We sell equipment to restaurants and canteens through our catalogue and dealers. Customers who are short of floor staff ask for a tape-guided waiter robot: a standing waitress figure, with no moving limbs, that takes one tray to the table.

1. We expect to sell 200 a year. It is a mid-priced product: cost matters, but it stands among guests and must look finished.
2. It carries 10 kg. The tray has a flat area of at least 350 × 200 mm and a rim 1.0 to 1.25 m above the floor. It is safe for food and comes off without tools for washing.
3. The robot is 1.4 to 1.8 m tall, at most 600 mm wide and at most 50 kg. It turns on the spot within a 1.0 m circle.
4. It travels at 0.5 m/s on flat indoor floors, wet tile included, and on ramps up to 3 degrees.
5. It follows our 30 mm magnetic floor tape, reads our 13.56 MHz floor tags and answers our 433 MHz call transmitters.
6. One charge lasts an ordinary eight-hour shift.
7. Staff choose the table from behind it. It speaks to the guests, and knows when the dish has been taken.
8. It stops for people, chairs and table edges in its way.
9. A hand stop works without software. It halts the loaded robot from full speed within 300 mm on the level, and holds it on the ramp. One person can then wheel it away, even switched off.
10. On a level floor it must not tip when a guest leans on the full tray's rim with 100 N.
11. Battery, fuse and electronics are changed without taking the figure apart.
12. We have a machine shop, welding, a paint booth, printers and an assembly hall. Our regular suppliers cover castings, sheet metal, mouldings, laminates, formed plastics, extrusions, circuit boards and cable looms.

The designer's answer:

## What the aisle and the leaning guest decide

The tray must stand out in front of a figure on a small base, so balance comes first. I put the tray's centre 230 mm ahead of the axle. Its front rim is then at 380 mm, and its corners sweep a circle of 860 mm when the robot turns about its middle. The skirt is 514 mm across.

Loaded, the robot weighs 50 kg (490 N). I estimate its centre of mass 27 mm ahead of the axle and 480 mm high. The front castors touch the floor 156 mm ahead when they trail.

- Righting moment: 490 × (0.156 − 0.027) = 63 N m.
- The sprung drive wheels push up with 198 N and take 31 N m of that, which leaves 32 N m.
- The rim is 224 mm beyond the castors, so the rear castors lift at about 145 N. I count that as tipping, since the figure then rocks forward.

Three 15 mm steel plates between the rear castors, 4.5 kg in all, supply 15 N m of this. Without them the limit falls to about 78 N, below the 100 N asked. A skirt at the full 600 mm would also do it, but would take aisle width at every table. With the plates and a wider base, about 2 kg of the mass limit is left by estimate. Pushes higher up need a wider skirt as well, as the end of this note shows.

| Choice | Taken | Rejected | Why it loses |
|---|---|---|---|
| Steering | two driven wheels on a middle axle, four castors | steered front wheel, axle 150 mm further back | the tray's corners would sweep 1.13 m |
| Drive mounting | sprung swing arms | wheels fixed to the chassis | at a 3 degree crest or foot, castors 155 mm either side leave a 4 mm height error (155 × sin 1.5°) |
| Tray support | steel frame inside the figure | load-bearing shells | every bonded and painted seam would carry the tray for years |
| Skins | vacuum-formed ABS | glass-fibre laminate; injection moulding | laminate needs hand work on every shell; moulds for a skirt 947 mm tall do not suit 200 a year |

## Keeping the drive wheels on the floor

Each 150 mm wheel hangs on a 6 mm steel arm, pivoted 80 mm ahead of the axle and 46 mm above the floor. It swings 3.5 degrees each way, 5 mm at the wheel, which covers the 4 mm above. A rubber buffer and a locknut on the spring's guide rod set the limits.

The spring is squeezed 20 mm and gives about 38 N. It acts at 143 mm from the pivot, so it puts 68 N on the tyre. The drive's own weight brings this to about 99 N.

The low pivot also helps: forward thrust adds 46/80 = 0.58 of itself to the tyre load. On wet tile (friction 0.3) both tyres together push 59/(1 − 0.17) = 71 N before they spin.

## Driving, stopping and being pushed away

| Per wheel | Needed | Available |
|---|---|---|
| Start on 3 degrees at 0.2 m/s² | 46 N in all, 1.7 N m | 4.5 N m rated, 8 peak |
| Speed at 0.5 m/s | 64 rpm | 75 rpm |
| Coupling | 8 N m | 12.5 N m |

The 46 N is slope 26, acceleration 10 and rolling about 10, within the wet grip. The gearmotors are bought: 24 V, 50 W, 40:1, with a spring-applied brake.

A jaw coupling drives a separate axle in two 6002 bearings, so the gearhead carries no wheel load. The hub is dished to bring the tread's middle between the bearings.

The brakes give 1.6 N m at each wheel, 43 N in all. That stops 50 kg at 0.85 m/s², in 0.15 m from 0.5 m/s plus the brake's delay. It exceeds the 26 N of the ramp and stays under the 50 N at which wet tyres skid.

The stop button's two contacts drop the motor relay, the drivers' controllers and the brake coils without software. A held button 700 mm up frees the brakes, so that the robot is pushed low down. It needs some charge, so the controller parks with a tenth left.

## Holding the tray out

The load path is tray carrier, steel spacers through the hands, 20 × 2 mm arm tube, 25 mm square shoulder bar, sleeve, and a 40 × 40 × 1.5 mm column on the top deck.

With the full tray and a guest's 100 N at the rim, the column sees about 67 N m: payload 23, arms and tray 6, guest 38. Its plain section is at 24 MPa, and the section with the 18 mm cable hole below the shoulders at about 33 MPa. An arm tube that takes the whole lean is bent to about 112 MPa in its upper arm (52 N m over 464 mm³). A lean on the rim's corner puts 1.27 times itself on the nearer arm, which makes about 131 MPa; S235 yields at 235.

Steel spacers carry the hand screws' clamp onto the tubes, so the printed hands are not crushed.

## A dress that may grow

The column alone sets the torso's height. The torso's rim laps the belt by 14 mm and slides on it, with 8 mm of room. The skirt grows about 2 mm for 20 degrees of warming and may differ in length.

| Pieces | Material | Process | What it asks of the shape |
|---|---|---|---|
| Skirt, torso, head, arm shells, plinth, hatch | ABS, 2.5 to 4 mm | vacuum forming, trimming | halves that leave the mould; battens behind bonded seams |
| Hands, screen pad, visor blocks | ABS | printing | a flat seat to print on |
| Battens, hem ring, belt web, head hoop and lugs | ABS | water-jet cutting | flat outlines |
| Belt, waist ring | ABS tube | turning | round sections |
| Visor; sensor window | acrylic | forming; laser and hot bend | the window bends one way only |
| Tray | stainless 304, 0.8 mm | drawing | 40 mm corners, rim turned down |
| Chassis, decks, swing arms, counterweight, pivot, speaker and sonar brackets | steel S235 | laser, bending | bend reliefs |
| Column, shoulder frame | steel S235 tube | sawing, welding | square cuts and a saddle |
| Arm tubes | steel S235 tube | bending | 40 mm radius |
| Pillars and guide rods; axles | 11SMnPb30; C45 | turning | plain steps |
| Bearing housings, wheel hubs, neck spigot | aluminium 6061-T6 | turning | bores in line |
| Tray carrier; guide-sensor, obstacle-sensor and eye brackets | aluminium 5052 | laser; bending | flat patterns |
| Tyres | natural rubber | moulded on the hub | mould parts at mid-tread |

## Finding the table, seeing the guest

The guide sensor hangs 22 mm above the floor, with slots for its height. The tag reader is 33 mm up. An infrared sensor with a 110 degree fan looks through a black window in the plinth.

Two ultrasonic sensors under the tray watch its height, and a third looks down for table edges, seats and children. An infrared sensor looks up through a lens in the tray for the dish. The touch screen is on the figure's back, and the loudspeaker sits behind holes in the skirt.

## Wiring, assembly and service

A 24 V, 15 Ah battery lies low at the back. Motor leads stay in the base, with slack for the suspension. One loom climbs the column and branches to screen, eyes, speaker and arms.

1. Build castors, pillars, battery and middle deck on the chassis. Lift each drive in from below, and fit its pin and stop nut.
2. Fit the boards, top deck and column, and test the bare base on tape, with test buttons plugged in.
3. Lower the plinth over the column, hang the counterweight under the chassis, and lower skirt and belt.
4. Lower the painted upper figure on, and hold it with two M6 screws behind the screen.
5. Fit head, visor, carrier and tray.

A 280 × 330 mm hatch gives access to battery, fuse, relay and the base's boards. A drive drops out downward.

## Check against the brief

1. Cost: not costed; pieces and hours must be priced for 200 a year, against a target the buyer has yet to give. Finish: to be judged on a first painted figure.
2. Tray: met for size, with a flat of 396 × 236 mm (350 × 200 asked) and the rim at 1,114 mm (1,000 to 1,250). The tray is stainless, held by two knurled nuts; its lens and sealant still need food-contact declarations. 10 kg is the design load, met at 131 of 235 MPa.
3. Size: met at 1,600 mm tall, 514 mm wide (up to 600 once the base is widened) and an 860 mm circle. Mass is estimated at 40 kg, which the sums above use. The pieces may add up to 45, and the wider base adds about 3, nearly all of it in a 6 mm chassis plate that reaches 37 mm further out. That leaves only 2 of the 50; to be weighed, and the decks lightened if it is over.
4. Speed, ramp and wet tile: met by calculation, with 64 of 75 rpm and, even at 58 kg loaded, 53 N of the 71 N grip. Door sills are a weak spot: from rest I expect it to climb only about 1 mm before the motor-current limit stops it, so sills need a ramp.
5. Tape, tags and calls: provided for; to be tested.
6. Shift: 360 Wh at an estimated 35 W is 10 h, or 9 h with the reserve; to be tested. Worn to 80%, the battery gives only 7.4 h, so the draw must come under 32 W or the battery grow.
7. Screen, speech and dish sensing: provided for; to be tested.
8. Obstacles: to be tested. Nothing looks backward, so the robot never reverses. Nor does anything look beyond 55 degrees to either side, where the tray sweeps in a turn on the spot: side sensors must be added. There is no bumper; it also stops when motor current shows a push.
9. Stop: 0.17 m at 58 kg, which leaves the brakes 0.26 s to close within the 300 mm; to be tested. It holds the ramp, 43 N against 30. It can be wheeled while charge remains, but not with a flat battery or blown fuse: for that the brakes need a hand release, which the model lacks.
10. Leaning guest: about 145 N by calculation with the load centred, but only about 100 N with it 100 mm further forward; to be tested, since the centre of mass is estimated. That second figure leaves nothing over; the wider base brings it to about 185 N (83 − 39 − 10 = 34 N m over 0.184 m).
11. Service: met for battery, fuse, relay and the base's boards, through the hatch; the battery, 83 mm high with its terminals, has 105 mm between sill and deck. The screen comes off from behind, the sensors from below. Met for the eyes' board too, through the face. With a bonded visor the face would have to come off for it, so the visor lies over its opening and is held from outside by four screws at the temples; that costs a visible joint in the face. Across the board's 92 mm the opening is 40.6 mm high and the board 40 mm, so it is tilted to come out.

The narrow base has a price. A forward push at screen height, 1.22 m up, rocks the loaded robot from about 26 N (32 N m over 1.22 m). Overturning it takes about 50 N (63 N m). On a level floor the braked robot begins to roll at about the same push: 43 N of braking and 10 of rolling. Sideways it overturns more easily.

A child or a hurried waiter can push that hard, so steadiness against pushes is missed: before release the base must be widened within the 600 mm limit, at the price of aisle width and some of the mass still free, and must pass the lean test and pushes from every side. With the front castors 40 mm further ahead, overturning forward takes 490 × (0.196 − 0.027) = 83 N m, or 68 N at the screen, so that on the level the loaded robot rolls before it overturns, though it still rocks from about 36 N (83 − 39 = 44 N m). With the rear castors as far out, a 3 degree crest or foot leaves 5.1 mm (195 × sin 1.5°), so the swing arms need more travel too. The front castors' plates would also cover two of the skirt's posts, so posts, plinth, skirt and hatch have to be laid out afresh. The model does not have these changes yet: it still has the narrow base and the shorter swing-arm travel.

Two other pushes are still to be calculated for the wider base. Sideways the robot cannot roll. Empty, its centre of mass lies 24 mm behind the axle ((10 × 230 − 50 × 27) / 40), and about 42 N backward at screen height now overturns it before it rolls (392 × (0.154 − 0.024) = 51 N m). Once it has been wheeled backward, its rear castors touch at only 120 mm, and about 31 N is enough; the wider base must be calculated for that position.

design.py (build123d, millimetres) builds the pieces and their assembly, and ends with product, the parts list, where each made piece names the folder of its shop programs. Its other words: bodies: what moves as one, the first standing still; joins: how the copies of a body hold; joints: a tree, each at 0 in the pose drawn; stops: copies that meet at the end of a range; rolls: how it runs on the floor; springs: their two ends; cables: drawn only; order: each copy with the way it comes from, and how far; show: about six seconds of the product at work; along: threaded on before the wire is fixed; carries: the load of its use; yearly: how many are made in a year; spec: the ratings, loads, sizes and flows of such a product; drives: what moves each axis; tools: tool points with their payload. Part 1 of 4:

FILE: design.py
"""Restaurant waiter robot: a fixed figure with one tray on a tape-guided, two-wheeled base. It faces -y; its left is +x."""
import math
import re
from functools import cache

from build123d import *


HEIGHT = 1600
SIDES = (1, -1)  # left, right
CORNERS = [(sx, sy) for sx in SIDES for sy in (-1, 1)]
CLEAR = {3: 3.4, 4: 4.5, 5: 5.5, 6: 6.6, 8: 9}  # clearance holes, ISO 273 medium
GLUE = 0.15  # bond line
SEAM = 0.08  # each formed shell stops so far short of a bonded seam, which is filled and sanded before the whole is painted
SKIN_COAT = 0.2  # filler and paint under what is screwed onto a shell
CLINCH_HOLE, COUNTERSINK = 4.2, {3: 6.7, 5: 11.2}  # for an M3 clinch standoff; for ISO 10642 heads
INSERT_HOLE, RIVET_NUT_HOLE, RIVET_NUT_HEAD, SPRING_PIN_D = {3: 4, 4: 5, 5: 6.4}, 6, (9, 1), 6  # heat-set inserts; an M4 rivet nut; ISO 8752 pins
LOW, HIGH, CUT = (Align.CENTER, Align.CENTER, Align.MIN), (Align.CENTER, Align.CENTER, Align.MAX), Mode.SUBTRACT
UP, DOWN, FRONT, BACK = (0, 0, 1), (0, 0, -1), (0, -1, 0), (0, 1, 0)

# ---------------------------------------------------------------- sizes: skirt, plinth and belt
WALL, PLINTH_WALL, SKIRT_WALL = 2.5, 3, 4
HEM_Z, HEM, HEM_ROUND = 88, (257, 100), 18  # lower edge; radius and height where the skirt is widest
HIP, BELL_RADIUS = (170, 790), 3500
WAIST_R, WAIST_Z = 77, 1035
GRILLE_Z, GRILLE_PITCH, GRILLE_RINGS, GRILLE_HOLE = 930, 11, (8, 16, 16, 16, 16), 3.5  # the holes stand in rays, so many to each ring
PLINTH_R, PLINTH_Z, PLINTH_TOP, PLINTH_DRAFT, PLINTH_ROUND = 242, 18, 98, 3, 7
WINDOW_W, WINDOW_TOP, WINDOW_LAP, WINDOW_T = 86, 75, 8, 3
BELT_R, BELT_TOP = 71, 1086
# The column alone sets the torso's height. Its rim slides on the belt, with room for the skirt's length (5 mm) and its growth in the warm (2 mm)
BELT_SLIP, BELT_LAP, BELT_PLAY = 8, 14, 1
HATCH_W, HATCH_H, HATCH_Z, HATCH_ROUND, HATCH_GAP = 280, 330, 290, 3, 1
HATCH_ANGLE, HATCH_SCREW_Z, HATCH_BATTEN_Z, HATCH_BATTEN_T = 29, (150, 430), (108, 485), 12
BATTEN_W, BATTEN_T, SKIRT_BATTEN_Z, TORSO_BATTEN_Z, HOOP_Z = 16, 6, (108, 1015), (1110, 1215), 1420
HOOP_W, LUG_Z, LUG_Y, LUG_T, LUG_H = 10, 1582, (-9, 18), 8, 20  # the head's hoop, and its two lugs near the crown
RING_R, HEM_RING_T, WAIST_RING_R, WAIST_RING_T, BELT_SCREW_R = 212, 8, 48, 14, 57
POST_R, POST_ANGLES, POST_D, POST_HOLE = 221, (25, 75), 12, 10
HEM_INSERT_L, HEM_FLANGE_D, HEM_FLANGE_T = 7, 9, 1
LAND_R, LAND_T = 230, 2.5  # the plinth's flange is faced to this thickness, whatever the forming has left
PLINTH_WASHER, PLINTH_SQUEEZE = (HEM_FLANGE_D, 14, 2), 0.3  # of rubber
STOP_Z, STOP_HOLE, CHARGE_Z, CHARGE_HOLE = 900, 22.5, 45, 16.5
RELEASE_Z = 700  # the button that frees the brakes; it is held, so that the robot is pushed low down

# ---------------------------------------------------------------- sizes: figure
NECK_R, NECK_Z = 31, 1355
ARM_X, ARMPIT_X, WRIST_Y = 142, 104, -200
ARMHOLE_D, ARMHOLE_Z = 50, (1257, 1264)  # under the arms; they leave the torso's wall a blunt edge
# z, half width, depth in front, depth behind, fullness in front, fullness behind
TORSO = [
    (1060, 71, 71, 71, 2, 2), (1080, 71, 71, 71, 2, 2), (1094, 71, 71, 71, 2, 2), (1135, 84, 77, 71, 2.2, 2.5),
    (1176, 93, 93, 73, 2.5, 3), (1205, 99, 99, 74, 2.6, 3.2), (1235, 106, 94, 74, 2.5, 3.2), (1264, 109, 82, 72, 2.3, 3),
    (1290, 106, 66, 64, 2.2, 2.6), (1308, 92, 53, 54, 2.1, 2.2), (1320, 64, 42, 44, 2, 2), (1329, 39, 34, 35, 2, 2),
    (1338, 31, 31, 31, 2, 2), (1355, 31, 31, 31, 2, 2), (1380, 31, 31, 31, 2, 2),
]
# as above, and how far the chin hangs below the row
HEAD = [
    (1335, 31, 31, 31, 2, 2, 0), (1360, 31, 31, 31, 2, 2, 0), (1384, 31, 31, 31, 2, 2, 3), (1397, 33, 39, 33, 2, 2, 9),
    (1408, 39, 60, 39, 2, 2, 14), (1427, 51, 75, 53, 2, 2, 12), (1453, 62, 83, 69, 2, 2, 6), (1483, 69, 87, 81, 2.1, 2, 0),
    (1512, 71, 86, 85, 2.1, 2, 0), (1544, 66, 79, 80, 2.1, 2, 0),
]
HEAD_DOME = (1510, 71, 85, 86)  # the crown is part of an ellipsoid: z of its middle, half width, front, back
# back of the arm (y, z), its front (y, z), how far it stands out from ARM_X, and in
ARM = [
    (44, 1274, -44, 1274, 45, 47), (46, 1254, -46, 1254, 48, 47), (44, 1228, -44, 1228, 46, 40), (41, 1212, -41, 1212, 42, 35), (33, 1203, -33, 1203, 33, 32),
    (32, 1180, -32, 1180, 32, 32), (31, 1152, -31, 1152, 31, 31), (31, 1122, -31, 1122, 31, 31), (32, 1082, -30, 1104, 29, 29),
    (28, 1047, -33, 1091, 29, 29), (5, 1026, -42, 1081, 28, 28), (-40, 1024, -60, 1078, 28, 28), (-90, 1026, -90, 1078, 27, 27),
    (-140, 1033, -140, 1077, 24, 24), (-180, 1037, -180, 1075, 22, 22), (-220, 1037, -220, 1075, 22, 22),
]
PUFF_DOME = (1256, 1318, 46, 47, 49)  # z of its middle and its top, half depth, out, in
DOME_STEPS = (0.8, 0.65, 0.5, 0.35, 0.2, 0.07)
VISOR = [(0, 1456), (61, 1499), (61, 1532), (0, 1529)]  # half of the opening behind it: x, z
VISOR_ROUND = 6
VISOR_T, VISOR_SIDE = 2, [(-100, 1442), (-9, 1500), (-9, 1540), (-100, 1540)]  # its outline from the side: y, z
VISOR_SCREW_Z, VISOR_BLOCK = (1508, 1528), ((56, 100), (-28, -8), (1498, 1538))  # the blocks behind its screws: x, y, z, before the face's curve trims them
MOUTH_W, MOUTH_Z, MOUTH_SAG, MOUTH_SLOT = 16, 1429, 2, 3
# y, middle in x from ARM_X, width, underside, top
PALM = [(WRIST_Y, 0, 44, 1037, 1075), (-220, -1, 48, 1037, 1080), (-245, -5, 58, 1039, 1085), (-275, -7, 64, 1042, 1087), (-295, -8, 63, 1053, 1086), (-307, -8, 58, 1064, 1082)]
FINGERS, FINGER_D = [(-31, -343), (-16, -357), (-1, -363), (14, -355)], 14  # x from ARM_X, y of the tip
THUMB, THUMB_D = ((10, -233, 1064), (29, -290, 1072)), 17
HAND_SPIGOT, HAND_SCREW_Y, HAND_SLEEVE_D, HAND_SLEEVE_L = 12, (-227, -263), 8, 30
# height at the neck's axis, slope toward the back, reach to the left, right, front and back, depth of the folds
SCARF = [(1372, 0.05, 35, 35, 35, 35, 0), (1366, 0.08, 38, 39, 39, 38, 0.5), (1353, 0.2, 41, 50, 46, 40, 2), (1343, 0.3, 57, 76, 61, 44, 4),
         (1331, 0.42, 77, 94, 77, 47, 4.5), (1319, 0.54, 89, 98, 90, 47, 3), (1311, 0.58, 92, 96, 92, 45, 1)]
KNOT, KNOT_R = (-52, -58, 1306), 31
AERIAL_Y, AERIAL_Z, AERIAL_D, AERIAL_L = -50, 1024, 16, 86
JACK_D, JACK_PITCH, JACK_L, JACK_BODY, JACK_RISE, AERIAL_HOLE = 6.35, 0.706, 11, 9, 4, 6.8  # an SMA jack, 1/4-36 UNS
TRAY_W, TRAY_D, TRAY_Y, TRAY_Z, TRAY_H, TRAY_T = 460, 300, -230, 1084, 30, 0.8
TRAY_RIM, TRAY_LIP, TRAY_FLARE, TRAY_CORNER, TRAY_BEND = 10, 7, 20, 40, 4
TRAY_STUD_PITCH, TRAY_STUD_L, TRAY_EYE = 120, 16, 10
SONAR, SONAR_EARS, SONAR_X, SONAR_Y, SONAR_TURN = (40, 20, 18), 50, 32, -88, 25  # from the tray's middle; each looks outward by so many degrees
SONAR_DIP, SONAR_BRACKET_Y, SONAR_BRACKET, SONAR_BRACKET_HOLE = 50, 88, (62, 20, 24), 14  # a third looks down ahead of the skirt; its bracket: width, foot, slope, holes from the bend
JUNCTION, JUNCTION_EARS, JUNCTION_X = (58, 18, 13), 68, 24  # the box under the carrier's spine that the sensors plug into
SENSOR_SOCKETS, ARM_SOCKET, SOCKET_DEPTH = (-2, -12, 23, -22), 11, 5  # along it: left, right and lower sonar, tray sensor; the arm's lead
SENSOR_PLUG, ARM_PLUG = (5, 0.5, 6.5, 16), (8, 1, 10, 26)  # M5 and M8 to IEC 61076-2: thread, pitch, diameter, length
CARRIER_W, CARRIER_D, CARRIER_T, CARRIER_SPINE, CARRIER_WINDOW = 330, 216, 5, 70, (84, 128)
SCREEN_Z, SCREEN_Y, SCREEN_CASE, SCREEN_FRAME, SCREEN_HOLES = 1222, 77, (120, 76, 22), (140, 94, 3), (130, 84)
BUTTON_Z, BUTTON_HOLE, TAPE_T = 1128, 19.5, 0.8

# ---------------------------------------------------------------- sizes: frame, all
CHASSIS_T, PLATE_T, DECK_T, SHEET_T = 6, 4, 3, 2
CHASSIS_R, CHASSIS_Z, DECK_R, DECK_Z, TOP_DECK_Z = 230, 70, 208, 230, 350
CHASSIS_TOP, DECK_TOP, TOP_DECK_TOP = CHASSIS_Z + CHASSIS_T, DECK_Z + DECK_T, TOP_DECK_Z + PLATE_T
PILLAR_X, PILLAR_Y, PILLAR_D, PILLAR_STUD, PILLAR_TAP = 170, 96, 16, 16, 18
DECK_EDGE, DECK_WINDOWS = 15, [(0, 4, 70, 88), (88, -72, 120, 44), (-88, -72, 120, 44)]  # beyond the pillars; x, y, width and depth of what lightens the middle deck
WEIGHT_R, WEIGHT_Y, WEIGHT_W, WEIGHT_FLARE, WEIGHT_T, WEIGHT_PLATES = 226, 144, 172, 26, 15, 3  # the counterweight: its back, its front edge, the slant of its sides
WEIGHT_NOTCH, WEIGHT_RELIEF = (36, 186), 18  # for the charge socket's leads: width, y; for the skirt's screws
WEIGHT_SCREW_X, WEIGHT_SCREW_Y = (36, 90), 194  # its screws pass right through the chassis, behind the battery, however thick the plates are rolled
CASTOR_R, CASTOR_ANGLES, CASTOR_HOLES, CASTOR_D, CASTOR_TRAIL = 193, (-64, 45), 48, 50, 17  # they stand as far out as they can swivel in the plinth; angles from the axle line
COLUMN_W, COLUMN_WALL, COLUMN_Z, FLANGE_W, FLANGE_HOLES, FLANGE_BORE = 40, 1.5, TOP_DECK_TOP + PLATE_T, 104, 80, 32
SLEEVE_W, SLEEVE_L, SLEEVE_SCREW_Z, NUT_BAR, NUT_BAR_Z = 45, 70, (1196, 1236), (32, 60, 6), 1216
LINK, LINK_Y, LINK_Z = (9, 16, 32), 6, 1200  # the in-line plugs on the sleeve's sides
BAR_W, BAR_L, BAR_Z, TUBE_D, TUBE_WALL = 25, 190, 1250, 20, 2
SADDLE_W, SADDLE_H, SADDLE_R = BAR_W + 0.5, 20, 2  # the notch in the sleeve's top that the shoulder bar lies in
SHOULDER_Z, TUBE_START_X, ARM_PIN_X, ARM_PIN_L = BAR_Z + BAR_W / 2, 38, (50, 80), 26
FOREARM_Z, ELBOW_R, TUBE_END_Y = 1056, 40, -275
ARM_BATTEN_W, ARM_BATTEN_END, ARM_TAB_Z, ARM_TAB_H, SHOULDER_BATTEN_Z, SHOULDER_BATTEN_W = 7, -140, 1137, 16, (1294, 1330), 10
NECK_POST_TOP, SPIGOT_Z, SPIGOT_TOP, SPIGOT_SET_Z, COLLAR_SCREW_Z, HEAD_SCREW_Z = 1365, 1338, 1376, (1345, 1358), 1348, 1364
SPIGOT_SETTING = 3  # the spigot is set so far up or down on its post, to meet the torso's collar
EYE_Z, EYE_X, EYE_STANDOFF, EYE_BOARD, EYE_HOLES, EYE_PLUG, EYE_FOOT_HOLES = 1497, 22, 50, (92, 40), 82, (0, -14), [(-9, 15), (9, 15)]
COLUMN_PORTS, PORT_D = [(1150, BACK), (810, (1, 0, 0))], 18  # where cables leave the column
SPEAKER_Y, SPEAKER_CUT, SPEAKER_HOLES, SPEAKER_SHELF_Z, SPEAKER_FOOT_Z = -80, 73, 63, 872, (856, 834)
BATTERY, BATTERY_Y, STRAP_Y, STRAP_W, STRAP_SCREW_X, PAD_T, PAD_SQUEEZE, BATTERY_PLAY = (200, 135, 75), 117, 100, 28, 116, 6, 2, 0.4
SENSOR, SENSOR_Y, SENSOR_Z, SENSOR_SCREW_X, SENSOR_BRACKET_W, GLAND = (70, 40, 32), -195, 44, 25, 80, (9, 8)
GUIDE, GUIDE_Y, GUIDE_Z, GUIDE_SCREW_X, GUIDE_FOOT = (130, 18, 20), -106, 32, 56, 3
HANGER_Z, HANGER_FOOT, HANGER_SCREW = 21, 26, (30, 16)  # of the two brackets under the chassis: lower edge, length of the foot, place of a screw
READER, READER_Y, READER_EARS, READER_DROP = (64, 46, 12), 80, 76, 25
BOARD_T, BOARD_Z, MAIN_BOARD, MAIN_AT, DRIVER_BOARD, DRIVER_AT, BOARD_EDGE = 1.6, DECK_Z + 8, (140, 100), (-50, 112), (76, 76), (115, 0), 4.5
RAIL_X, RAIL_Y, RAIL_L, RAIL_H, RAIL_SCREW_X, END_CLAMP = 86, 109, 124, 7.5, 40, (53, 8, 30)  # the clamp as the units below
RAIL_UNITS = {"Breaker": (-39.5, 18, 66), "Fuse holder": (-21, 18, 58), "Relay": (2, 27, 64), "Charge diode": (22, 12, 50), "Minus terminal": (38.5, 20, 42)}  # x on the rail, width, height
CHASSIS_PORTS, BUSHING_D = {"obstacle": (0, -151), "floor": (0, -70), "charge": (0, 203)}, 25
DECK_PORTS = {"sensors": (0, -70), "left": (58, -22), "right": (-58, -22), "battery": (0, 184), "charge": (100, 161)}
MAIN_PLUGS = {"screen": (-50.5, 43), "eyes": (-33.5, 43), "tray": (-16, 43), "button": (4, 43), "stop": (19.5, 42), "relay": (33, 43), "supply": (48, 42),
              "guide": (-50, -43), "obstacle": (-36, -43), "reader": (-21, -43), "right brake": (-6, -43), "left brake": (8, -43), "charger": (32, -43), "speaker": (44, -43),
              "left drive": (63, -18), "right drive": (-63, -18), "aerial": (-62, 27), "release": (63.5, 27)}
DRIVER_PLUGS = {"supply": (-18, 31), "phases": (4, 31), "halls": (32, 12), "control": (0, -32)}

# ---------------------------------------------------------------- sizes: drive, all; x is measured from the robot's middle
WHEEL_D, WHEEL_W, WHEEL_X, TREAD_T, RIM_T, HUB_D, HUB_L = 150, 40, 170, 6, 4, 32, 16
AXLE_Z = WHEEL_D / 2
PIVOT_Y, PIVOT_Z = -80, 46  # a tyre is pressed down by 0.58 of its thrust; when it brakes, as much load goes back to the castors
SWING_T, SWING, SWING_EYE = 6, 3.5, 16  # the arm swings so many degrees each way: 5 mm at the wheel, for the foot and the crest of a 3 degree ramp
PIN_D, BUSH_D, BOSS_D, BOSS_NECK, BOSS_L, END_PLAY = 10, 12, 22, 18, 48, 0.3
CLEVIS_L, CLEVIS_EYE, CLEVIS_SCREW_X, CLEVIS_DOWEL_Y = 48, 14, 9.5, (-15, 15)  # about the pivot
MOTOR_X, MOTOR_W, MOTOR_L, GEAR_L, MOTOR_RISE, MOTOR_PCD, MOTOR_PILOT = 104, 80, 28, 42, 15, 94, 34
BRAKE_X, BRAKE_D, BRAKE_L, OUTLET_X = MOTOR_X - GEAR_L - MOTOR_L, 40, 16, 45
SWING_X = MOTOR_X + SWING_T  # the swing arm's outer face
BOSS_X = MOTOR_X + SWING_T / 2
CLEVIS_GAP = BOSS_L + 2 + 2 * END_PLAY
SEAT_Z, SEAT_W, SEAT_X, SPRING_X, SPRING_Y, SEAT_SLOT = 84, 30, 148, 133, 63, (12, 16)
SPRING_D, SPRING_WIRE, SPRING_COILS, SPRING_FREE = 25, 2.5, 18, 166  # 99 N on each wheel at rest and 6 N/mm, stiff enough for the body to come back when it is pitched
ROD_D, ROD_STEM, ROD_TAP, BUFFER_T, PENNY = 16, 8, 14, 4, (6.4, 18, 1.6)  # an ISO 7093 M6 washer
COUPLING_X, COUPLING_D, COUPLING_HUB, COUPLING_L, STUB_D = 111, 30, 14, 40, 12
KEY_X = (119.5, 144)  # keys and set screws of the coupling
AXLE_D, AXLE_TAP, BEARING_D, BEARING_W, SPACER_L, SPACER_D = 15, 13, 32, 9, 6, 20
BEARING_X = (156, 156 + BEARING_W + SPACER_L)
CIRCLIP_X = BEARING_X[1] + BEARING_W
HUB_X = CIRCLIP_X + SPACER_L
HOUSING_D, HOUSING_SPIGOT, HOUSING_FLANGE, HOUSING_FLANGE_T, HOUSING_PCD = 46, 40, 64, 6.5, 55


def seat_height(y, angle, rise):
    """Height at y of a face of the swing arm that lies rise above the pivot, with the arm swung by angle."""
    return PIVOT_Z + (y - PIVOT_Y) * math.tan(math.radians(angle)) + rise / math.cos(math.radians(angle))


DROP_STOP_Z = round(seat_height(SPRING_Y + 7, -SWING, SEAT_Z - SWING_T - PIVOT_Z), 1)
RISE_STOP_Z = round(seat_height(SPRING_Y + ROD_D / 2, SWING, SEAT_Z - PIVOT_Z), 1)


# ---------------------------------------------------------------- helpers
def block(x0, x1, y0, y1, z0, z1):
    return Solid.make_box(abs(x1 - x0), abs(y1 - y0), abs(z1 - z0), Plane((min(x0, x1), min(y0, y1), min(z0, z1))))


def half_section(points):
    """The half section of a turned piece, from (radius, z) corners."""
    return Face(Wire.make_polygon([(r, 0, z) for r, z in points]))


def facing(point, way):
    """A place at point whose z points that way."""
    way = Vector(way).normalized()
    return Location(Plane(point, x_dir=(1, 0, 0) if abs(way.Z) > 0.99 else Vector(UP).cross(way), z_dir=way))


def polar(radius, count, start=0):
    return [(radius * math.cos(a), radius * math.sin(a)) for a in (math.radians(start + 360 * k / count) for k in range(count))]


def grid(w, h, x=0, y=0):
    return [(x + sx * w / 2, y + sy * h / 2) for sx, sy in CORNERS]


def board_holes(size, x=0, y=0):
    return grid(size[0] - 2 * BOARD_EDGE, size[1] - 2 * BOARD_EDGE, x, y)


def even(rows, count):
    """Rows at even steps, on smooth curves that follow the given ones and never overshoot them."""
    steps = [max(math.hypot(b[0] - a[0], b[1] - a[1]), math.hypot(b[2] - a[2], b[3] - a[3]), math.hypot(b[1] - a[1], b[4] - a[4])) for a, b in zip(rows, rows[1:])]
    rates = [[(v - u) / h for u, v in zip(a, b)] for a, b, h in zip(rows, rows[1:], steps)]
    slopes = [rates[0], *([2 * p * q / (p + q) if p * q > 0 else 0 for p, q in zip(a, b)] for a, b in zip(rates, rates[1:])), rates[-1]]
    out = []
    for i in range(count):
        s, k = i * sum(steps) / (count - 1), 0
        while k < len(steps) - 1 and s > steps[k]:
            s, k = s - steps[k], k + 1
        t, h = s / steps[k], steps[k]
        out.append([(1 + 2 * t) * (1 - t) ** 2 * a + t * (1 - t) ** 2 * h * p + t * t * (3 - 2 * t) * b + t * t * (t - 1) * h * q for a, b, p, q in zip(rows[k], rows[k + 1], slopes[k], slopes[k + 1])])
    return [out[0], *([(a + 2 * b + c) / 4 for a, b, c in zip(*three)] for three in zip(out, out[1:], out[2:])), out[-1]]


def ring(u0, v0, u1, v1, top, bottom, n_top, n_bottom, droop):
    """28 points round a section that spans (u0, v0) to (u1, v1) on the parting plane. n: 2 an ellipse, 3 full; it eases to 2 at the parting, for draft."""
    points = []
    for c, s in polar(1, 28):
        n = 2 + ((n_top + n_bottom + (n_top - n_bottom) * s) / 2 - 2) * min(1, 1.8 * abs(s))
        full = (abs(c) ** n + abs(s) ** n) ** (-1 / n)
        c, s = c * full, s * full
        points.append(Vector((u0 + u1 + (u1 - u0) * c) / 2, (v0 + v1 + (v1 - v0) * c) / 2 - droop * max(s, 0) ** 2, s * (top + bottom + (top - bottom) * s) / 2))
    return points


def sunk(rows, depth, at):
    """The rings of the surface that lies depth under the one through the rows."""
    rings, out = [ring(*row) for row in rows], []
    for i, (row, points) in enumerate(zip(rows, rings)):
        ahead = Vector(row[1] - row[3], row[2] - row[0]).normalized()
        along = [b - a for a, b in zip(rings[max(i - 1, 0)], rings[min(i + 1, len(rows) - 1)])]
        inward = [t.cross(points[k - 1] - points[k - 27]).normalized() * depth for k, t in enumerate(along)]
        shift = sum(n.dot(ahead) for n in inward) / len(inward)  # the section moves as a whole, and stays flat
        out.append([at.from_local_coords(p + n + t * ((shift - n.dot(ahead)) / t.dot(ahead))) for p, n, t in zip(points, inward, along)])
    return out


def whole(rings):
    return Solid.make_loft([Wire([Edge.make_spline(r, periodic=True, parameters=list(range(len(r) + 1)))]) for r in rings])


def half(rings, side):
    """A smooth body that holds what lies on one side of the parting plane, and a little more."""
    arcs = [[r[k - 14 * (side < 0)] for k in range(-2, 17)] for r in rings]
    return Solid.make_loft([Wire([Edge.make_spline(a, parameters=list(range(len(a)))), Edge.make_line(a[-1], a[0])]) for a in arcs])


def torso_rings(depth):
    return sunk(even([(-w, z, w, z, *rest, 0) for z, w, *rest in TORSO], 44), depth, Plane.XZ)


def head_rings(depth):
    z, w, front, back = HEAD_DOME
    crown = [(z + (HEIGHT - z) * math.sqrt(1 - f * f), w * f, front * f, back * f, 2, 2, 0) for f in DOME_STEPS]
    return sunk(even([(-w, z, w, z, *rest) for z, w, *rest in HEAD + crown], 48), depth, Plane.XZ)


def on_head(side, level, k):
    """A place on the head, k points ahead of the seam, whose z points out of it."""
    rings = head_rings(0)
    i = min(range(len(rings)), key=lambda j: abs(rings[j][0].Z - level))
    p, out = rings[i][k], (rings[i + 1][k] - rings[i - 1][k]).cross(rings[i][k + 1] - rings[i][k - 1])
    return facing((side * p.X, p.Y, p.Z), (side * out.X, out.Y, out.Z))


def arm_rings(depth):
    z, top, w, out, inward = PUFF_DOME
    puff = [(w * f, h, -w * f, h, out * f, inward * f) for f in DOME_STEPS[::-1] for h in [z + (top - z) * math.sqrt(1 - f * f)]]
    return sunk(even([(*row, 2, 2, 0) for row in puff + ARM], 66), depth, Plane.YZ.offset(ARM_X))


@cache
def torso(side, depth=0):
    """side: 1 the front, -1 the back."""
    return half(torso_rings(depth), side)


@cache
def head(side, depth=0):
    """side: 1 the face, -1 the back."""
    return half(head_rings(depth), side)


@cache
def arm(side, depth=0):
    """The left arm, from the top of its puff to just past the wrist. side: 1 outer, -1 inner."""
    return half(arm_rings(depth), side)


def bell_arcs():
    """The skirt's outline is three tangent arcs, hem, bell and hip: centre, radius and top of each."""
    hem, hip, waist = Vector(HEM), Vector(HIP), Vector(WAIST_R, WAIST_Z)
    chord = hip - hem
    centre = (hem + hip) / 2 + Vector(-chord.Y, chord.X).normalized() * math.sqrt(BELL_RADIUS ** 2 - chord.length ** 2 / 4)
    inward = (centre - hip).normalized()
    radius = (waist - hip).length ** 2 / (2 * (waist - hip).dot(inward))
    return [(hem + (centre - hem).normalized() * HEM_ROUND, HEM_ROUND, hem), (centre, BELL_RADIUS, hip), (hip + inward * radius, radius, waist)]


def bell_point(z, depth=0):
    """Radius and height on the skirt at z, depth under its surface, and the way out of it."""
    centre, radius, _ = next((arc for arc in bell_arcs() if z <= arc[2].Y), bell_arcs()[-1])
    out = Vector(math.sqrt((radius - depth) ** 2 - (z - centre.Y) ** 2), z - centre.Y)
    return centre + out, out.normalized()


def bell_edges(z0, z1, depth):
    """The skirt's outline from z0 to z1, depth under its surface."""
    joints = [(top + (centre - top).normalized() * depth).Y for centre, _, top in bell_arcs()[:2]]
    levels = [z0, *(z for z in joints if z0 < z < z1), z1]
    return [Edge.make_three_point_arc(*(bell_point(z, depth)[0] for z in (a, (a + b) / 2, b))) for a, b in zip(levels, levels[1:])]


def on_skirt(z, angle=0, depth=0):
    """A place on the skirt, angle round from the back, whose z points out of it."""
    p, out = bell_point(z)
    p -= out * depth
    return Rot(0, 0, -angle) * facing((0, p.X, p.Y), (0, out.X, out.Y))


@cache
def bell(depth=0):
    """The skirt as a solid, a little longer than it is trimmed and closed by two shallow cones."""
    edges = bell_edges(HEM_Z - 1.5, WAIST_Z + 10, depth)
    low, high = edges[0] @ 0, edges[-1] @ 1
    tips = Wire.make_polygon([high, (0, high.Y + 12), (0, low.Y - 25), low], close=False)
    return Solid.revolve(Plane.YZ * Face(Wire(edges + tips.edges())), 360, Axis.Z)


def plinth_radius(z):
    return PLINTH_R - (z - PLINTH_Z) * math.tan(math.radians(PLINTH_DRAFT))


def plinth_pan(depth=0, z0=PLINTH_Z):
    """The plinth as a solid, from z0 up, depth under its surface."""
    with BuildPart() as pan:
        with Locations((0, 0, z0)):
            Cone(plinth_radius(z0) - depth, plinth_radius(PLINTH_TOP - depth) - depth, PLINTH_TOP - depth - z0, align=LOW, rotation=(0, 0, 45))
        fillet(pan.edges().group_by(Axis.Z)[-1], PLINTH_ROUND - depth)
    return pan.part


def tray_form(depth):
    """All that lies under the tray's surface, taken depth above its underside; its rim is turned down, so that no cut edge faces a guest."""
    flare = math.degrees(math.atan(TRAY_FLARE / TRAY_H))
    under = TRAY_T - depth
    top, inset = TRAY_H - under, TRAY_RIM + depth * math.tan(math.radians(45 - flare / 2))
    with BuildPart() as form:
        with BuildSketch(Plane.XY.offset(top)):
            RectangleRounded(TRAY_W - 2 * under, TRAY_D - 2 * under, TRAY_CORNER - under)
        extrude(amount=-TRAY_H - 20)
        fillet(form.edges().group_by(Axis.Z)[-1], TRAY_BEND - under)
        with BuildSketch(Plane.XY.offset(top)):
            RectangleRounded(TRAY_W - 2 * inset, TRAY_D - 2 * inset, TRAY_CORNER - inset)
        extrude(amount=TRAY_T - TRAY_H, taper=flare, mode=CUT)
        levels = form.faces().filter_by(Plane.XY).sort_by(Axis.Z)
        fillet(levels[-1].inner_wires()[0].edges(), TRAY_BEND + depth)
        fillet(form.faces().filter_by(Plane.XY).sort_by(Axis.Z)[1].edges(), TRAY_BEND + TRAY_T - depth)
    return form.part


def visor_outline():
    with BuildSketch() as outline:
        with BuildLine():
            tip, cheek, temple, brow = VISOR
            Polyline((-temple[0], temple[1]), (-cheek[0], cheek[1]), tip, cheek, temple)
            ThreePointArc(temple, brow, (-temple[0], temple[1]))
        make_face()
        fillet(outline.vertices().sort_by(Axis.Y)[0], 3 * VISOR_ROUND)
        fillet([v for v in outline.vertices() if abs(v.X) > cheek[0] - 0.1], VISOR_ROUND)
    return outline.sketch


def mouth_outline():
    with BuildSketch() as outline:
        SlotArc(Edge.make_three_point_arc((-MOUTH_W / 2, MOUTH_Z), (0, MOUTH_Z - MOUTH_SAG), (MOUTH_W / 2, MOUTH_Z)), MOUTH_SLOT)
    return outline.sketch


def hatch_outline():
    with BuildSketch() as outline:
        with Locations((0, HATCH_Z)):
            RectangleRounded(HATCH_W, HATCH_H, HATCH_ROUND)
    return outline.sketch


def screen_outline():
    with BuildSketch() as outline:
        with Locations((0, SCREEN_Z)):
            RectangleRounded(SCREEN_CASE[0] + 2, SCREEN_CASE[1] + 2, 3)
    return outline.sketch


def rounded_strip(points, radius, thickness):
    """The section of a bent strip: its one face follows points, the other lies to their left; radius is that inside each bend."""
    points = [Vector(p) for p in points]
    ways = [(b - a).normalized() for a, b in zip(points, points[1:])]
    lefts = [Vector(-w.Y, w.X) * thickness for w in ways]
    other = [points[0] + lefts[0], *(p + (a + b) / (1 + a.dot(b) / thickness ** 2) for p, a, b in zip(points[1:], lefts, lefts[1:])), points[-1] + lefts[-1]]
    face = Face(Wire.make_polygon(points + other[::-1]))
    for k, (a, b) in enumerate(zip(ways, ways[1:]), 1):
        inner, outer = (other[k], points[k]) if a.cross(b).Z > 0 else (points[k], other[k])
        for corner, r in ((inner, radius), (outer, radius + thickness)):
            face = face.fillet_2d(r, [face.vertices().sort_by_distance(corner)[0]])
    return face


# places that several pieces share
GRILLE = [(0, GRILLE_Z)] + [(x, GRILLE_Z + z) for k, count in enumerate(GRILLE_RINGS, 1) for x, z in polar(k * GRILLE_PITCH, count, 90)]
POSTS = [(sx * x, sy * y) for angle in POST_ANGLES for x, y in polar(POST_R, 1, angle) for sx, sy in CORNERS]
PILLARS = grid(2 * PILLAR_X, 2 * PILLAR_Y)
CASTOR_PLATES = [Rot(0, 0, 90 + s * (angle - 90)) * Pos(CASTOR_R, 0, CHASSIS_Z) for s in SIDES for angle in CASTOR_ANGLES]
CASTORS = [tuple(place.position)[:2] for place in CASTOR_PLATES]
CASTOR_SCREWS = [tuple((place * Pos(x, y)).position)[:2] for place in CASTOR_PLATES for x, y in grid(CASTOR_HOLES, CASTOR_HOLES)]
CLEVISES = [(s * BOSS_X, PIVOT_Y) for s in SIDES]
CLEVIS_HOLES = [(x + s * CLEVIS_SCREW_X, y) for x, y in CLEVISES for s in SIDES]
CLEVIS_DOWELS = [(x, y + along) for x, y in CLEVISES for along in CLEVIS_DOWEL_Y]
WEIGHT_HOLES = [(s * x, WEIGHT_SCREW_Y) for s in SIDES for x in WEIGHT_SCREW_X]
STRAP_HOLES = [(s * STRAP_SCREW_X, STRAP_Y) for s in SIDES]
HANGER_HOLES = [(s * HANGER_SCREW[0], HANGER_SCREW[1]) for s in SIDES]
HANGERS = [Pos(0, SENSOR_Y, 0), Pos(0, GUIDE_Y, 0) * Rot(0, 0, 180)]
HANGER_SCREWS = [tuple((place * Pos(x, y)).position)[:2] for place in HANGERS for x, y in HANGER_HOLES]
READER_HOLES = [(s * READER_EARS / 2, READER_Y) for s in SIDES]
MAIN_HOLES = board_holes(MAIN_BOARD) + [(0, s * MAIN_BOARD[1] * 0.32) for s in SIDES]
BOARD_POSTS = [(MAIN_AT[0] + x, MAIN_AT[1] + y) for x, y in MAIN_HOLES] + [p for s in SIDES for p in board_holes(DRIVER_BOARD, s * DRIVER_AT[0], DRIVER_AT[1])]
MOTOR_HOLES = [(MOTOR_RISE + up, across) for up, across in polar(MOTOR_PCD / 2, 4, 45)]
HOUSING_HOLES = polar(HOUSING_PCD / 2, 4, 45)
BELT_SCREWS = polar(BELT_SCREW_R, 4)
HAND_SCREWS = [(s * ARM_X, y) for s in SIDES for y in HAND_SCREW_Y]
TRAY_STUDS = [(0, TRAY_Y + s * TRAY_STUD_PITCH / 2) for s in SIDES]
SONARS = [Pos(s * SONAR_X, SONAR_Y) * Rot(0, 0, s * SONAR_TURN) for s in SIDES]
SONAR_HOLES = [tuple((place * Pos(s * SONAR_EARS / 2, 0)).position)[:2] for place in SONARS for s in SIDES]
SONAR_FOOT_HOLES = [(s * SONAR_EARS / 2, SONAR_BRACKET_HOLE) for s in SIDES]
SONAR_SEAT = Rot(SONAR_DIP, 0, 0) * Pos(0, -SONAR_BRACKET_HOLE, -SHEET_T) * Rot(180, 0, 0)  # on the bracket's slope
SONAR_SEAT_HOLES = [SONAR_SEAT * Pos(s * SONAR_EARS / 2, 0) for s in SIDES]
OBSTACLE_HOLES = [(s * SENSOR_SCREW_X, SENSOR_Z) for s in SIDES]
SLEEVE_Y = (COLUMN_W - SLEEVE_W) / 2 + TUBE_WALL  # its screws draw its back wall onto the column's
RAIL_HOLES = [(RAIL_X + s * RAIL_SCREW_X, RAIL_Y) for s in SIDES]
SPRINGS = [(s * SPRING_X, SPRING_Y) for s in SIDES]
HATCH_SCREWS = [on_skirt(z, s * HATCH_ANGLE) for s in SIDES for z in HATCH_SCREW_Z]
COLLAR_SCREWS = [facing((0, s * NECK_R, COLLAR_SCREW_Z), (0, s, 0)) for s in (-1, 1)]
HEAD_SCREWS = [facing((x, y, HEAD_SCREW_Z), (x, y, 0)) for x, y in polar(NECK_R, 4, 225)]  # two in the face, then two in the back
CROWN_SCREWS = [on_head(s, LUG_Z, -1) for s in SIDES]
VISOR_SCREWS = [on_head(s, z, 1) for s in SIDES for z in VISOR_SCREW_Z]
ARMHOLES = [facing((s * ARMPIT_X, 0, z), (s, 0, 0)) for s in SIDES for z in ARMHOLE_Z]
STOP_AT, RELEASE_AT = on_skirt(STOP_Z), on_skirt(RELEASE_Z)
BUTTON_AT = facing((0, BELT_R + 0.1 + SKIN_COAT, BUTTON_Z), BACK)
CHARGE_AT = facing((0, plinth_radius(CHARGE_Z), CHARGE_Z), (0, 1, math.tan(math.radians(PLINTH_DRAFT))))
AERIAL_AT = facing((-ARM_X, AERIAL_Y, AERIAL_Z), DOWN)
JACK_AT = AERIAL_AT * Pos(0, 0, -JACK_RISE)
SPEAKER_FEET = [facing((0, -COLUMN_W / 2, z), FRONT) for z in SPEAKER_FOOT_Z]
CARRIER_Z = TRAY_Z - CARRIER_T


# ---------------------------------------------------------------- skirt, plinth and belt
def make_skirt_front():
    with BuildPart() as skirt:
        add(bell() & block(-300, 300, -300, -SEAM, HEM_Z, WAIST_Z))
        add(bell(SKIRT_WALL), mode=CUT)
        with BuildSketch(Plane.XZ):  # holes in front of the speaker
            with Locations(*GRILLE):
                Circle(GRILLE_HOLE / 2)
        extrude(amount=HEM[0], mode=CUT)
    return skirt.part


def make_skirt_back():
    with BuildPart() as skirt:
        add(bell() & block(-300, 300, SEAM, 300, HEM_Z, WAIST_Z))
        add(bell(SKIRT_WALL), mode=CUT)
        extrude(Plane.XZ * hatch_outline(), amount=300, dir=BACK, mode=CUT)
        with Locations(STOP_AT):
            Cylinder(STOP_HOLE / 2, 20, mode=CUT)
        with Locations(RELEASE_AT):
            Cylinder(BUTTON_HOLE / 2, 20, mode=CUT)
    return skirt.part


def make_hatch():
    with BuildPart() as hatch:
        with Locations((0, HEM[0], HATCH_Z)):
            Box(HATCH_W - 2 * HATCH_GAP, HEM[0], HATCH_H - 2 * HATCH_GAP)
        add(bell(), mode=Mode.INTERSECT)
        add(bell(SKIRT_WALL), mode=CUT)
        with Locations(*HATCH_SCREWS):
            Cylinder(CLEAR[4] / 2, 20, mode=CUT)
    return hatch.part


def batten(z0, z1, thickness):
    """A strip that follows the inside of the skirt; x is the radius and y the height."""
    with BuildPart() as strip:
        with BuildSketch():
            with BuildLine():
                outer, inner = (bell_edges(z0, z1, SKIRT_WALL + GLUE + w) for w in (0, BATTEN_W))
                add(outer + inner)
                Line(outer[0] @ 0, inner[0] @ 0)
                Line(outer[-1] @ 1, inner[-1] @ 1)
            make_face()
        extrude(amount=thickness / 2, both=True)
    return strip.part


def make_skirt_batten():
    """Backs the seam between the skirt's halves."""
    return batten(*SKIRT_BATTEN_Z, BATTEN_T)


HATCH_PILOTS = [facing(p, out) for p, out in map(bell_point, HATCH_SCREW_Z)]
TAPPING_PILOT = {3.5: 2.7, 2.9: 2.3}


def make_hatch_batten():
    with BuildPart() as strip:
        add(batten(*HATCH_BATTEN_Z, HATCH_BATTEN_T))
        with Locations(*HATCH_PILOTS):
            Cylinder(INSERT_HOLE[4] / 2, 2 * BATTEN_W, align=HIGH, mode=CUT)
    return strip.part


def make_hem_ring():
    with BuildPart() as hem:
        with BuildSketch():
            Circle(round(bell_point(PLINTH_TOP + HEM_RING_T, SKIRT_WALL)[0].X - GLUE / 2, 1))
            Circle(RING_R, mode=CUT)
            with Locations(*POSTS):
                Circle(INSERT_HOLE[5] / 2, mode=CUT)
        extrude(amount=HEM_RING_T)
    return hem.part


WAIST_RING = [(bell_point(WAIST_Z + z, SKIRT_WALL + GLUE)[0].X, z) for z in (-WAIST_RING_T, 0)]


def make_waist_ring():
    with BuildPart() as waist:
        revolve(half_section([(WAIST_RING_R, -WAIST_RING_T), *WAIST_RING, (WAIST_RING_R, 0)]), Axis.Z)
        with Locations(*BELT_SCREWS):
            Hole(TAPPING_PILOT[3.5] / 2)
    return waist.part


BELT_H, BELT_L, BELT_SEAT = BELT_TOP - WAIST_Z - BELT_SLIP, BELT_TOP - WAIST_Z + BELT_LAP, BELT_R - WALL - BELT_PLAY
BELT = [(BELT_R, 0), (BELT_R, BELT_H), (BELT_SEAT, BELT_H), (BELT_SEAT, BELT_L - 1), (BELT_SEAT - 1, BELT_L)]
BELT_BORE = [(BELT_SEAT, 0), (BELT_SEAT, BATTEN_T), (BELT_SEAT - 3, BATTEN_T), (BELT_SEAT - 3, BELT_L)]


def make_belt():
    with BuildPart() as belt:
        revolve(half_section(BELT + BELT_BORE[::-1]), Axis.Z)
    return belt.part


def make_belt_web():
    """Bonded in the belt; it centres the figure on the column."""
    with BuildPart() as web:
        with BuildSketch():
            Circle(BELT_SEAT - GLUE)
            RectangleRounded(COLUMN_W + 0.8, COLUMN_W + 0.8, 2, mode=CUT)
            with Locations((0, COLUMN_W / 2)):  # passes the column's bushing and its leads
                RectangleRounded(PORT_D + 6, PORT_D + 10, 4, mode=CUT)
            with Locations(*BELT_SCREWS):
                Circle(CLEAR[4] / 2, mode=CUT)
        extrude(amount=BATTEN_T)
    return web.part


def make_plinth():
    with BuildPart() as plinth:
        add(plinth_pan())
        add(plinth_pan(PLINTH_WALL, PLINTH_Z - 5), mode=CUT)
        with Locations((0, 0, PLINTH_TOP - LAND_T)):
            Cylinder(LAND_R, PLINTH_WALL, align=HIGH, mode=CUT)
        with BuildSketch(Plane.XY.offset(PLINTH_TOP)):
            Circle(RING_R)
            with Locations(*POSTS):
                Circle(POST_HOLE / 2)
        extrude(amount=-10, mode=CUT)
        add(block(-WINDOW_W / 2, WINDOW_W / 2, -RING_R, -300, 0, WINDOW_TOP), mode=CUT)
        with Locations(CHARGE_AT):
            Cylinder(CHARGE_HOLE / 2, 20, mode=CUT)
    return plinth.part


WINDOW_H = WINDOW_TOP + WINDOW_LAP - PLINTH_Z
WINDOW_R = round(plinth_radius(PLINTH_Z + WINDOW_H) - PLINTH_WALL, 1)
WINDOW_ARC = 25


def make_sensor_window():
    """Black acrylic that passes infrared, bent hot; its outer face touches the x axis."""
    with BuildPart() as window:
        with Locations((0, WINDOW_R, 0)):
            with Locations(Rot(0, 0, -90 - WINDOW_ARC / 2)):
                Cylinder(WINDOW_R, WINDOW_H, WINDOW_ARC, align=(None, None, Align.MIN))
            Cylinder(WINDOW_R - WINDOW_T, WINDOW_H, align=LOW, mode=CUT)
    return window.part


# ---------------------------------------------------------------- torso, head, arms and hands
def torso_trim(way):
    return block(SEAM - ARMPIT_X, ARMPIT_X - SEAM, way * SEAM, way * 200, BELT_TOP + SEAM, NECK_Z - SEAM)


def make_torso_front():
    with BuildPart() as shell:
        add(torso(1) & torso_trim(-1))
        add(torso(1, WALL), mode=CUT)
        with Locations(*ARMHOLES):
            Cylinder(ARMHOLE_D / 2, 20, mode=CUT)
        with Locations(COLLAR_SCREWS[0]):
            Cylinder(CLEAR[3] / 2, 12, mode=CUT)
    return shell.part


def make_torso_back():
    with BuildPart() as shell:
        add(torso(-1) & torso_trim(1))
        add(torso(-1, WALL), mode=CUT)
        with Locations(*ARMHOLES):
            Cylinder(ARMHOLE_D / 2, 20, mode=CUT)
        extrude(Plane.XZ * screen_outline(), amount=100, dir=BACK, mode=CUT)
        with Locations(COLLAR_SCREWS[1]):
            Cylinder(CLEAR[3] / 2, 12, mode=CUT)
        with Locations(BUTTON_AT):
            Cylinder(BUTTON_HOLE / 2, 20, mode=CUT)
    return shell.part


def make_torso_batten():
    """Backs the seam under each arm; x is across the robot and y the height."""
    outer = [(r[0].X, r[0].Z) for r in torso_rings(WALL + GLUE) if TORSO_BATTEN_Z[0] < r[0].Z < TORSO_BATTEN_Z[1]]
    inner = [(x - BATTEN_W, z) for x, z in outer]
    with BuildPart() as strip:
        with BuildSketch():
            with BuildLine():
                Spline(*outer)
                Polyline(outer[-1], inner[-1], inner[0], outer[0])
            make_face()
        extrude(amount=BATTEN_T / 2, both=True)
    return strip.part


def make_shoulder_batten():
    """Backs the seam from each armhole to the collar; x is across the robot and y the height."""
    outer = [(r[0].X, r[0].Z) for r in torso_rings(WALL + 2 * GLUE) if SHOULDER_BATTEN_Z[0] < r[0].Z < SHOULDER_BATTEN_Z[1]]
    inner = [(x, z - SHOULDER_BATTEN_W) for x, z in outer]
    with BuildPart() as strip:
        with BuildSketch():
            with BuildLine():
                Spline(*outer)
                Polyline(outer[-1], inner[-1], inner[0], outer[0])
            make_face()
        extrude(amount=BATTEN_T / 2, both=True)
    return strip.part


def make_screen_pad():
    """Gives the screen a flat seat on the back."""
    w, h, _ = SCREEN_FRAME
    with BuildPart() as pad:
        with BuildSketch(Plane.XZ.offset(-SCREEN_Y)):
            with Locations((0, SCREEN_Z)):
                RectangleRounded(w + 4, h + 4, 7)
        extrude(amount=35, taper=-4)
        add(torso(-1, -TAPE_T), mode=CUT)
        extrude(section(torso(-1, -TAPE_T), Plane.YZ.offset(w / 2), mode=Mode.PRIVATE), amount=w + 10, both=True, mode=CUT)  # blunts the two side rims
        extrude(Plane.XZ * screen_outline(), amount=100, dir=BACK, mode=CUT)
        with Locations(*[facing((x, SCREEN_Y, z), BACK) for x, z in grid(*SCREEN_HOLES, 0, SCREEN_Z)]):
            Cylinder(TAPPING_PILOT[2.9] / 2, 30, align=HIGH, mode=CUT)
    return pad.part


def make_screen_tape():
    """Bonds the pad to the back."""
    with BuildPart() as tape:
        with BuildSketch(Plane.XZ.offset(-SCREEN_Y)):
            with Locations((0, SCREEN_Z)):
                RectangleRounded(*SCREEN_FRAME[:2], 5)
                Rectangle(SCREEN_CASE[0] + 4, SCREEN_CASE[1] + 4, mode=CUT)
                with GridLocations(*SCREEN_HOLES, 2, 2):
                    Circle(2.5, mode=CUT)
        extrude(amount=35)
        add(torso(-1, -TAPE_T), mode=Mode.INTERSECT)
        add(torso(-1), mode=CUT)
    return tape.part


def make_face_shell():
    with BuildPart() as shell:
        add(head(1) & block(-100, 100, -100, -SEAM, NECK_Z + SEAM, HEIGHT + 10))
        add(head(1, WALL), mode=CUT)
        for outline in (visor_outline(), mouth_outline()):
            extrude(Plane.XZ * outline, amount=100, dir=FRONT, mode=CUT)
        with Locations(*HEAD_SCREWS[:2], *VISOR_SCREWS):
            Cylinder(CLEAR[3] / 2, 12, mode=CUT)
    return shell.part


def make_head_back():
    with BuildPart() as shell:
        add(head(-1) & block(-100, 100, SEAM, 100, NECK_Z + SEAM, HEIGHT + 10))
        add(head(-1, WALL), mode=CUT)
        with Locations(*HEAD_SCREWS[2:]):
            Cylinder(CLEAR[3] / 2, 12, mode=CUT)
        with Locations(*CROWN_SCREWS):
            CounterSinkHole(CLEAR[3] / 2, COUNTERSINK[3] / 2, 2 * WALL, counter_sink_angle=90)
    return shell.part


def make_visor():
    """Lies over the opening in the face, which it overlaps all round; with it off, the eye board comes out."""
    with BuildPart() as visor:
        add(head(1, -SKIN_COAT - VISOR_T) & block(-100, 100, -100, 0, VISOR_SIDE[0][1] - 10, VISOR_SIDE[2][1] + 10))
        add(head(1, -SKIN_COAT), mode=CUT)
        with BuildSketch(Plane.YZ) as side:
            Polygon(*VISOR_SIDE, align=None)
            fillet([v for v in side.vertices() if v.X > VISOR_SIDE[0][0] + 1], 2 * VISOR_ROUND)
        extrude(amount=100, both=True, mode=Mode.INTERSECT)
        with Locations(*VISOR_SCREWS):
            Cylinder(CLEAR[3] / 2, 12, mode=CUT)
    return visor.part


def visor_block(side):
    """Bonded inside the face at the temple, for two of the visor's screws."""
    (near, far), along, up = VISOR_BLOCK
    with BuildPart() as piece:
        add(head(1, WALL + GLUE) & block(side * near, side * far, *along, *up))
        with Locations(*VISOR_SCREWS):
            Cylinder(TAPPING_PILOT[2.9] / 2, 30, mode=CUT)
    return piece.part


def make_left_visor_block():
    return visor_block(1)


def make_right_visor_block():
    return visor_block(-1)


def make_head_hoop():
    """Bonded in the face's rim; the back of the head slips over it, and is screwed to its lugs. x is across the robot and y the height."""
    edges = []
    for depth in (WALL + 2 * GLUE, WALL + HOOP_W):
        side = [(r[0].X, r[0].Z) for r in head_rings(depth) if r[0].Z > HOOP_Z]
        edges.append(side + [(-x, z) for x, z in side[::-1]])
    with BuildPart() as hoop:
        with BuildSketch():
            with BuildLine():
                for points in edges:
                    Spline(*points)
                for end in (0, -1):
                    Line(edges[0][end], edges[1][end])
            make_face()
        extrude(amount=BATTEN_T / 2, both=True)
    return hoop.part


def lug_place(screw):
    """On the seam, level with a crown screw: x runs back, and y out of the head."""
    p, out = screw.position, Plane(screw).z_dir
    return Location(Plane((p.X, 0, p.Z), x_dir=BACK, z_dir=Vector(BACK).cross(out)))


LUG_SEAT = Pos(0, 0, -WALL - GLUE)
LUG_PILOT = lug_place(CROWN_SCREWS[0]).inverse() * CROWN_SCREWS[0] * LUG_SEAT


def make_head_lug():
    """Hooks round the hoop, to which it is bonded, and holds the insert for a crown screw."""
    (front, back), radius = LUG_Y, HEAD_DOME[1]
    centre = LUG_PILOT.position - Plane(LUG_PILOT).z_dir * radius
    with BuildPart() as lug:
        with BuildSketch():
            with Locations((centre.X, centre.Y)):
                Circle(radius)
            with Locations((front, 0)):
                Rectangle(back - front, LUG_H, align=(Align.MIN, Align.MAX), mode=Mode.INTERSECT)
            with Locations((0, centre.Y + radius)):
                Rectangle(BATTEN_T + 2 * GLUE, 2 * (HOOP_W - GLUE), mode=CUT)
        extrude(amount=LUG_T / 2, both=True)
        with Locations(LUG_PILOT):
            Hole(INSERT_HOLE[3] / 2)
    return lug.part


@cache
def arm_shell(side):
    with BuildPart() as shell:
        add(arm(side) & block(ARM_X + side * SEAM, 2 * ARM_X if side > 0 else ARMPIT_X + SEAM, WRIST_Y + SEAM, 100, 0, HEIGHT))
        add(arm(side, WALL), mode=CUT)
    return shell.part

def right_arm_shell(side):
    with BuildPart() as shell:
        add(arm_shell(side).mirror(Plane.YZ))
        with Locations(AERIAL_AT):  # drilled with the two halves taped together
            Cylinder(AERIAL_HOLE / 2, 16, mode=CUT)
    return shell.part


def make_left_arm_outer():
    return arm_shell(1)


def make_left_arm_inner():
    return arm_shell(-1)


def make_right_arm_outer():
    return right_arm_shell(1)


def make_right_arm_inner():
    return right_arm_shell(-1)


def make_arm_batten():
    """Backs the seam all round the arm; x is the robot's y, and y the height.
    Its two tabs hold the tube fore and aft only, so that the arm can turn a little about its forearm, to meet the torso."""
    edges = []
    for depth in (WALL + 2 * GLUE, WALL + ARM_BATTEN_W):
        back, front = ([(r[k].Y, r[k].Z) for r in arm_rings(depth) if r[k].Y > ARM_BATTEN_END] for k in (14, 0))
        edges.append(back[::-1] + front)
    with BuildPart() as strip:
        with BuildSketch():
            with BuildLine():
                for points in edges:
                    Spline(*points)
                for end in (0, -1):
                    Line(edges[0][end], edges[1][end])
            make_face()
            with Locations((0, ARM_TAB_Z)):
                Rectangle(2 * (ARM[6][0] - WALL) - ARM_BATTEN_W, ARM_TAB_H)
                Rectangle(TUBE_D + 2 * GLUE, ARM_TAB_H, mode=CUT)
            with Locations((AERIAL_Y, AERIAL_Z + JACK_RISE + JACK_BODY)):  # a bridge, whose notch keeps the aerial's jack from turning
                RectangleRounded(JACK_BODY + 3 * ARM_BATTEN_W, 2 * ARM_BATTEN_W, 2)
                with Locations((0, GLUE)):
                    Rectangle(JACK_BODY + 2 * GLUE, 2 * JACK_BODY, align=(Align.CENTER, Align.MAX), mode=CUT)
        extrude(amount=BATTEN_T / 2, both=True)
    return strip.part


def digit(root, tip, d):
    """A finger with a round tip."""
    length = (Vector(tip) - Vector(root)).length
    with BuildPart() as finger:
        with BuildSketch(Plane.XZ):
            with BuildLine():
                Polyline((0, length), (0, 0), (d / 2, 0), (d * 0.45, length - d * 0.45))
                RadiusArc((d * 0.45, length - d * 0.45), (d * 0.1, length), -d * 0.45)
                Line((d * 0.1, length), (0, length))
            make_face()
        revolve(axis=Axis.Z)
    return finger.part.moved(facing(root, Vector(tip) - Vector(root)))


@cache
def make_left_hand():
    """Palm up, thumb outward; x = 0 is the forearm's axis."""
    _, _, wrist_w, wrist_low, wrist_high = PALM[0]
    with BuildPart() as hand:
        for y, x, w, low, high in PALM:
            with BuildSketch(Plane.XZ.offset(-y)):
                with Locations((x, (low + high) / 2)):
                    Ellipse(w / 2, (high - low) / 2, rotation=180)
        loft()
        for x, y in FINGERS:
            add(digit((x * 0.9, PALM[3][0] - 8, CARRIER_Z - 9), (x, y, CARRIER_Z - 5), FINGER_D))
        add(digit(*THUMB, THUMB_D))
        add(block(-60, 60, 0, -500, CARRIER_Z, CARRIER_Z + 20), mode=CUT)  # flat seat for the carrier
        with BuildSketch(Plane.XZ.offset(-WRIST_Y)):  # spigot in the forearm
            with Locations((0, FOREARM_Z)):
                Ellipse(wrist_w / 2 - WALL - GLUE, (wrist_high - wrist_low) / 2 - WALL - GLUE)
        extrude(amount=-HAND_SPIGOT)
        with Locations(facing((0, TUBE_END_Y, FOREARM_Z - 0.2), BACK)):  # it lies on top of the tube
            Cylinder(TUBE_D / 2 + 0.2, 100, align=LOW, mode=CUT)
        with Locations(*[(0, y, FOREARM_Z - TUBE_D / 2 + 2) for y in HAND_SCREW_Y]):
            Cylinder(HAND_SLEEVE_D / 2 + 0.3, 50, align=LOW, mode=CUT)
            Cylinder(7, 20, align=HIGH, mode=CUT)  # the nuts bear on the tube
        add(block(-40, -TUBE_D / 2 - 2.5, WRIST_Y - 12, 0, FOREARM_Z - 2.5, FOREARM_Z + 2.5), mode=CUT)  # the sensors' lead is laid in here from the side, before the hand is bonded
    return hand.part


def make_right_hand():
    with BuildPart() as hand:
        add(make_left_hand())
        mirror(about=Plane.YZ, mode=Mode.REPLACE)
    return hand.part


def make_scarf():
    """Rolled round the neck, draped over the chest and knotted at the right shoulder."""
    rings = []
    for i, (_, z, left, right, front, back, slope, fold) in enumerate(even([(0, z, *reach, slope, fold) for z, slope, *reach, fold in SCARF], 30)):
        points = []
        for k, (c, s) in enumerate(polar(1, 36, 90)):
            wave = fold * math.sin(0.85 * i + 2.5 * c + math.sin(math.radians(50 * k))) + i * (c * min(s, 0)) ** 2  # fuller over the collarbones
            x, y = c * ((left + right + (left - right) * c) / 2 + wave), s * ((back + front + (back - front) * s) / 2 + wave)
            points.append(Vector(x, y, z + slope * y))
        rings.append(points)
    knot = Plane(KNOT, z_dir=(-0.4, -0.8, 0.45))
    pleats = [[knot.from_local_coords((c * r, s * r, h)) for k, (c, s) in enumerate(polar(1, 30)) for r in [KNOT_R * f * (1 + 0.1 * math.sin(math.radians(60 * k + 7 * h)))]]
              for f, h in ((0.7, -8), (0.95, 2), (1, 10), (0.9, 18), (0.65, 24), (0.3, 27))]
    with BuildPart() as scarf:
        add(whole(rings))
        add(whole(pleats))
        add(whole(torso_rings(-0.3)), mode=CUT)
        with Locations((0, 0, COLLAR_SCREW_Z - 2.9)):  # room for the neck's screws, which it hides; its knot holds it, not their heads
            Cylinder(NECK_R + 2, HEAD_SCREW_Z - COLLAR_SCREW_Z + 6, align=LOW, mode=CUT)
    return scarf.part


def make_tray():
    with BuildPart() as tray:
        add(tray_form(TRAY_T))
        add(tray_form(0), mode=CUT)
        with BuildSketch(Plane.XY.offset(TRAY_H - TRAY_LIP)):
            Rectangle(TRAY_W + 10, TRAY_D + 10)
            RectangleRounded(TRAY_W - TRAY_RIM, TRAY_D - TRAY_RIM, TRAY_CORNER - TRAY_RIM / 2, mode=CUT)
        extrude(amount=-2 * TRAY_H, mode=CUT)
        Hole(TRAY_EYE / 2)  # the tray sensor looks up through it
    return tray.part


TRAY_SENSOR_EARS = 30
CARRIER_THREADS = [(0, s * TRAY_SENSOR_EARS / 2) for s in SIDES] + SONAR_HOLES
CARRIER_THREADS += [(x, SONAR_BRACKET_Y + y) for x, y in SONAR_FOOT_HOLES] + [(JUNCTION_X, s * JUNCTION_EARS / 2) for s in SIDES]
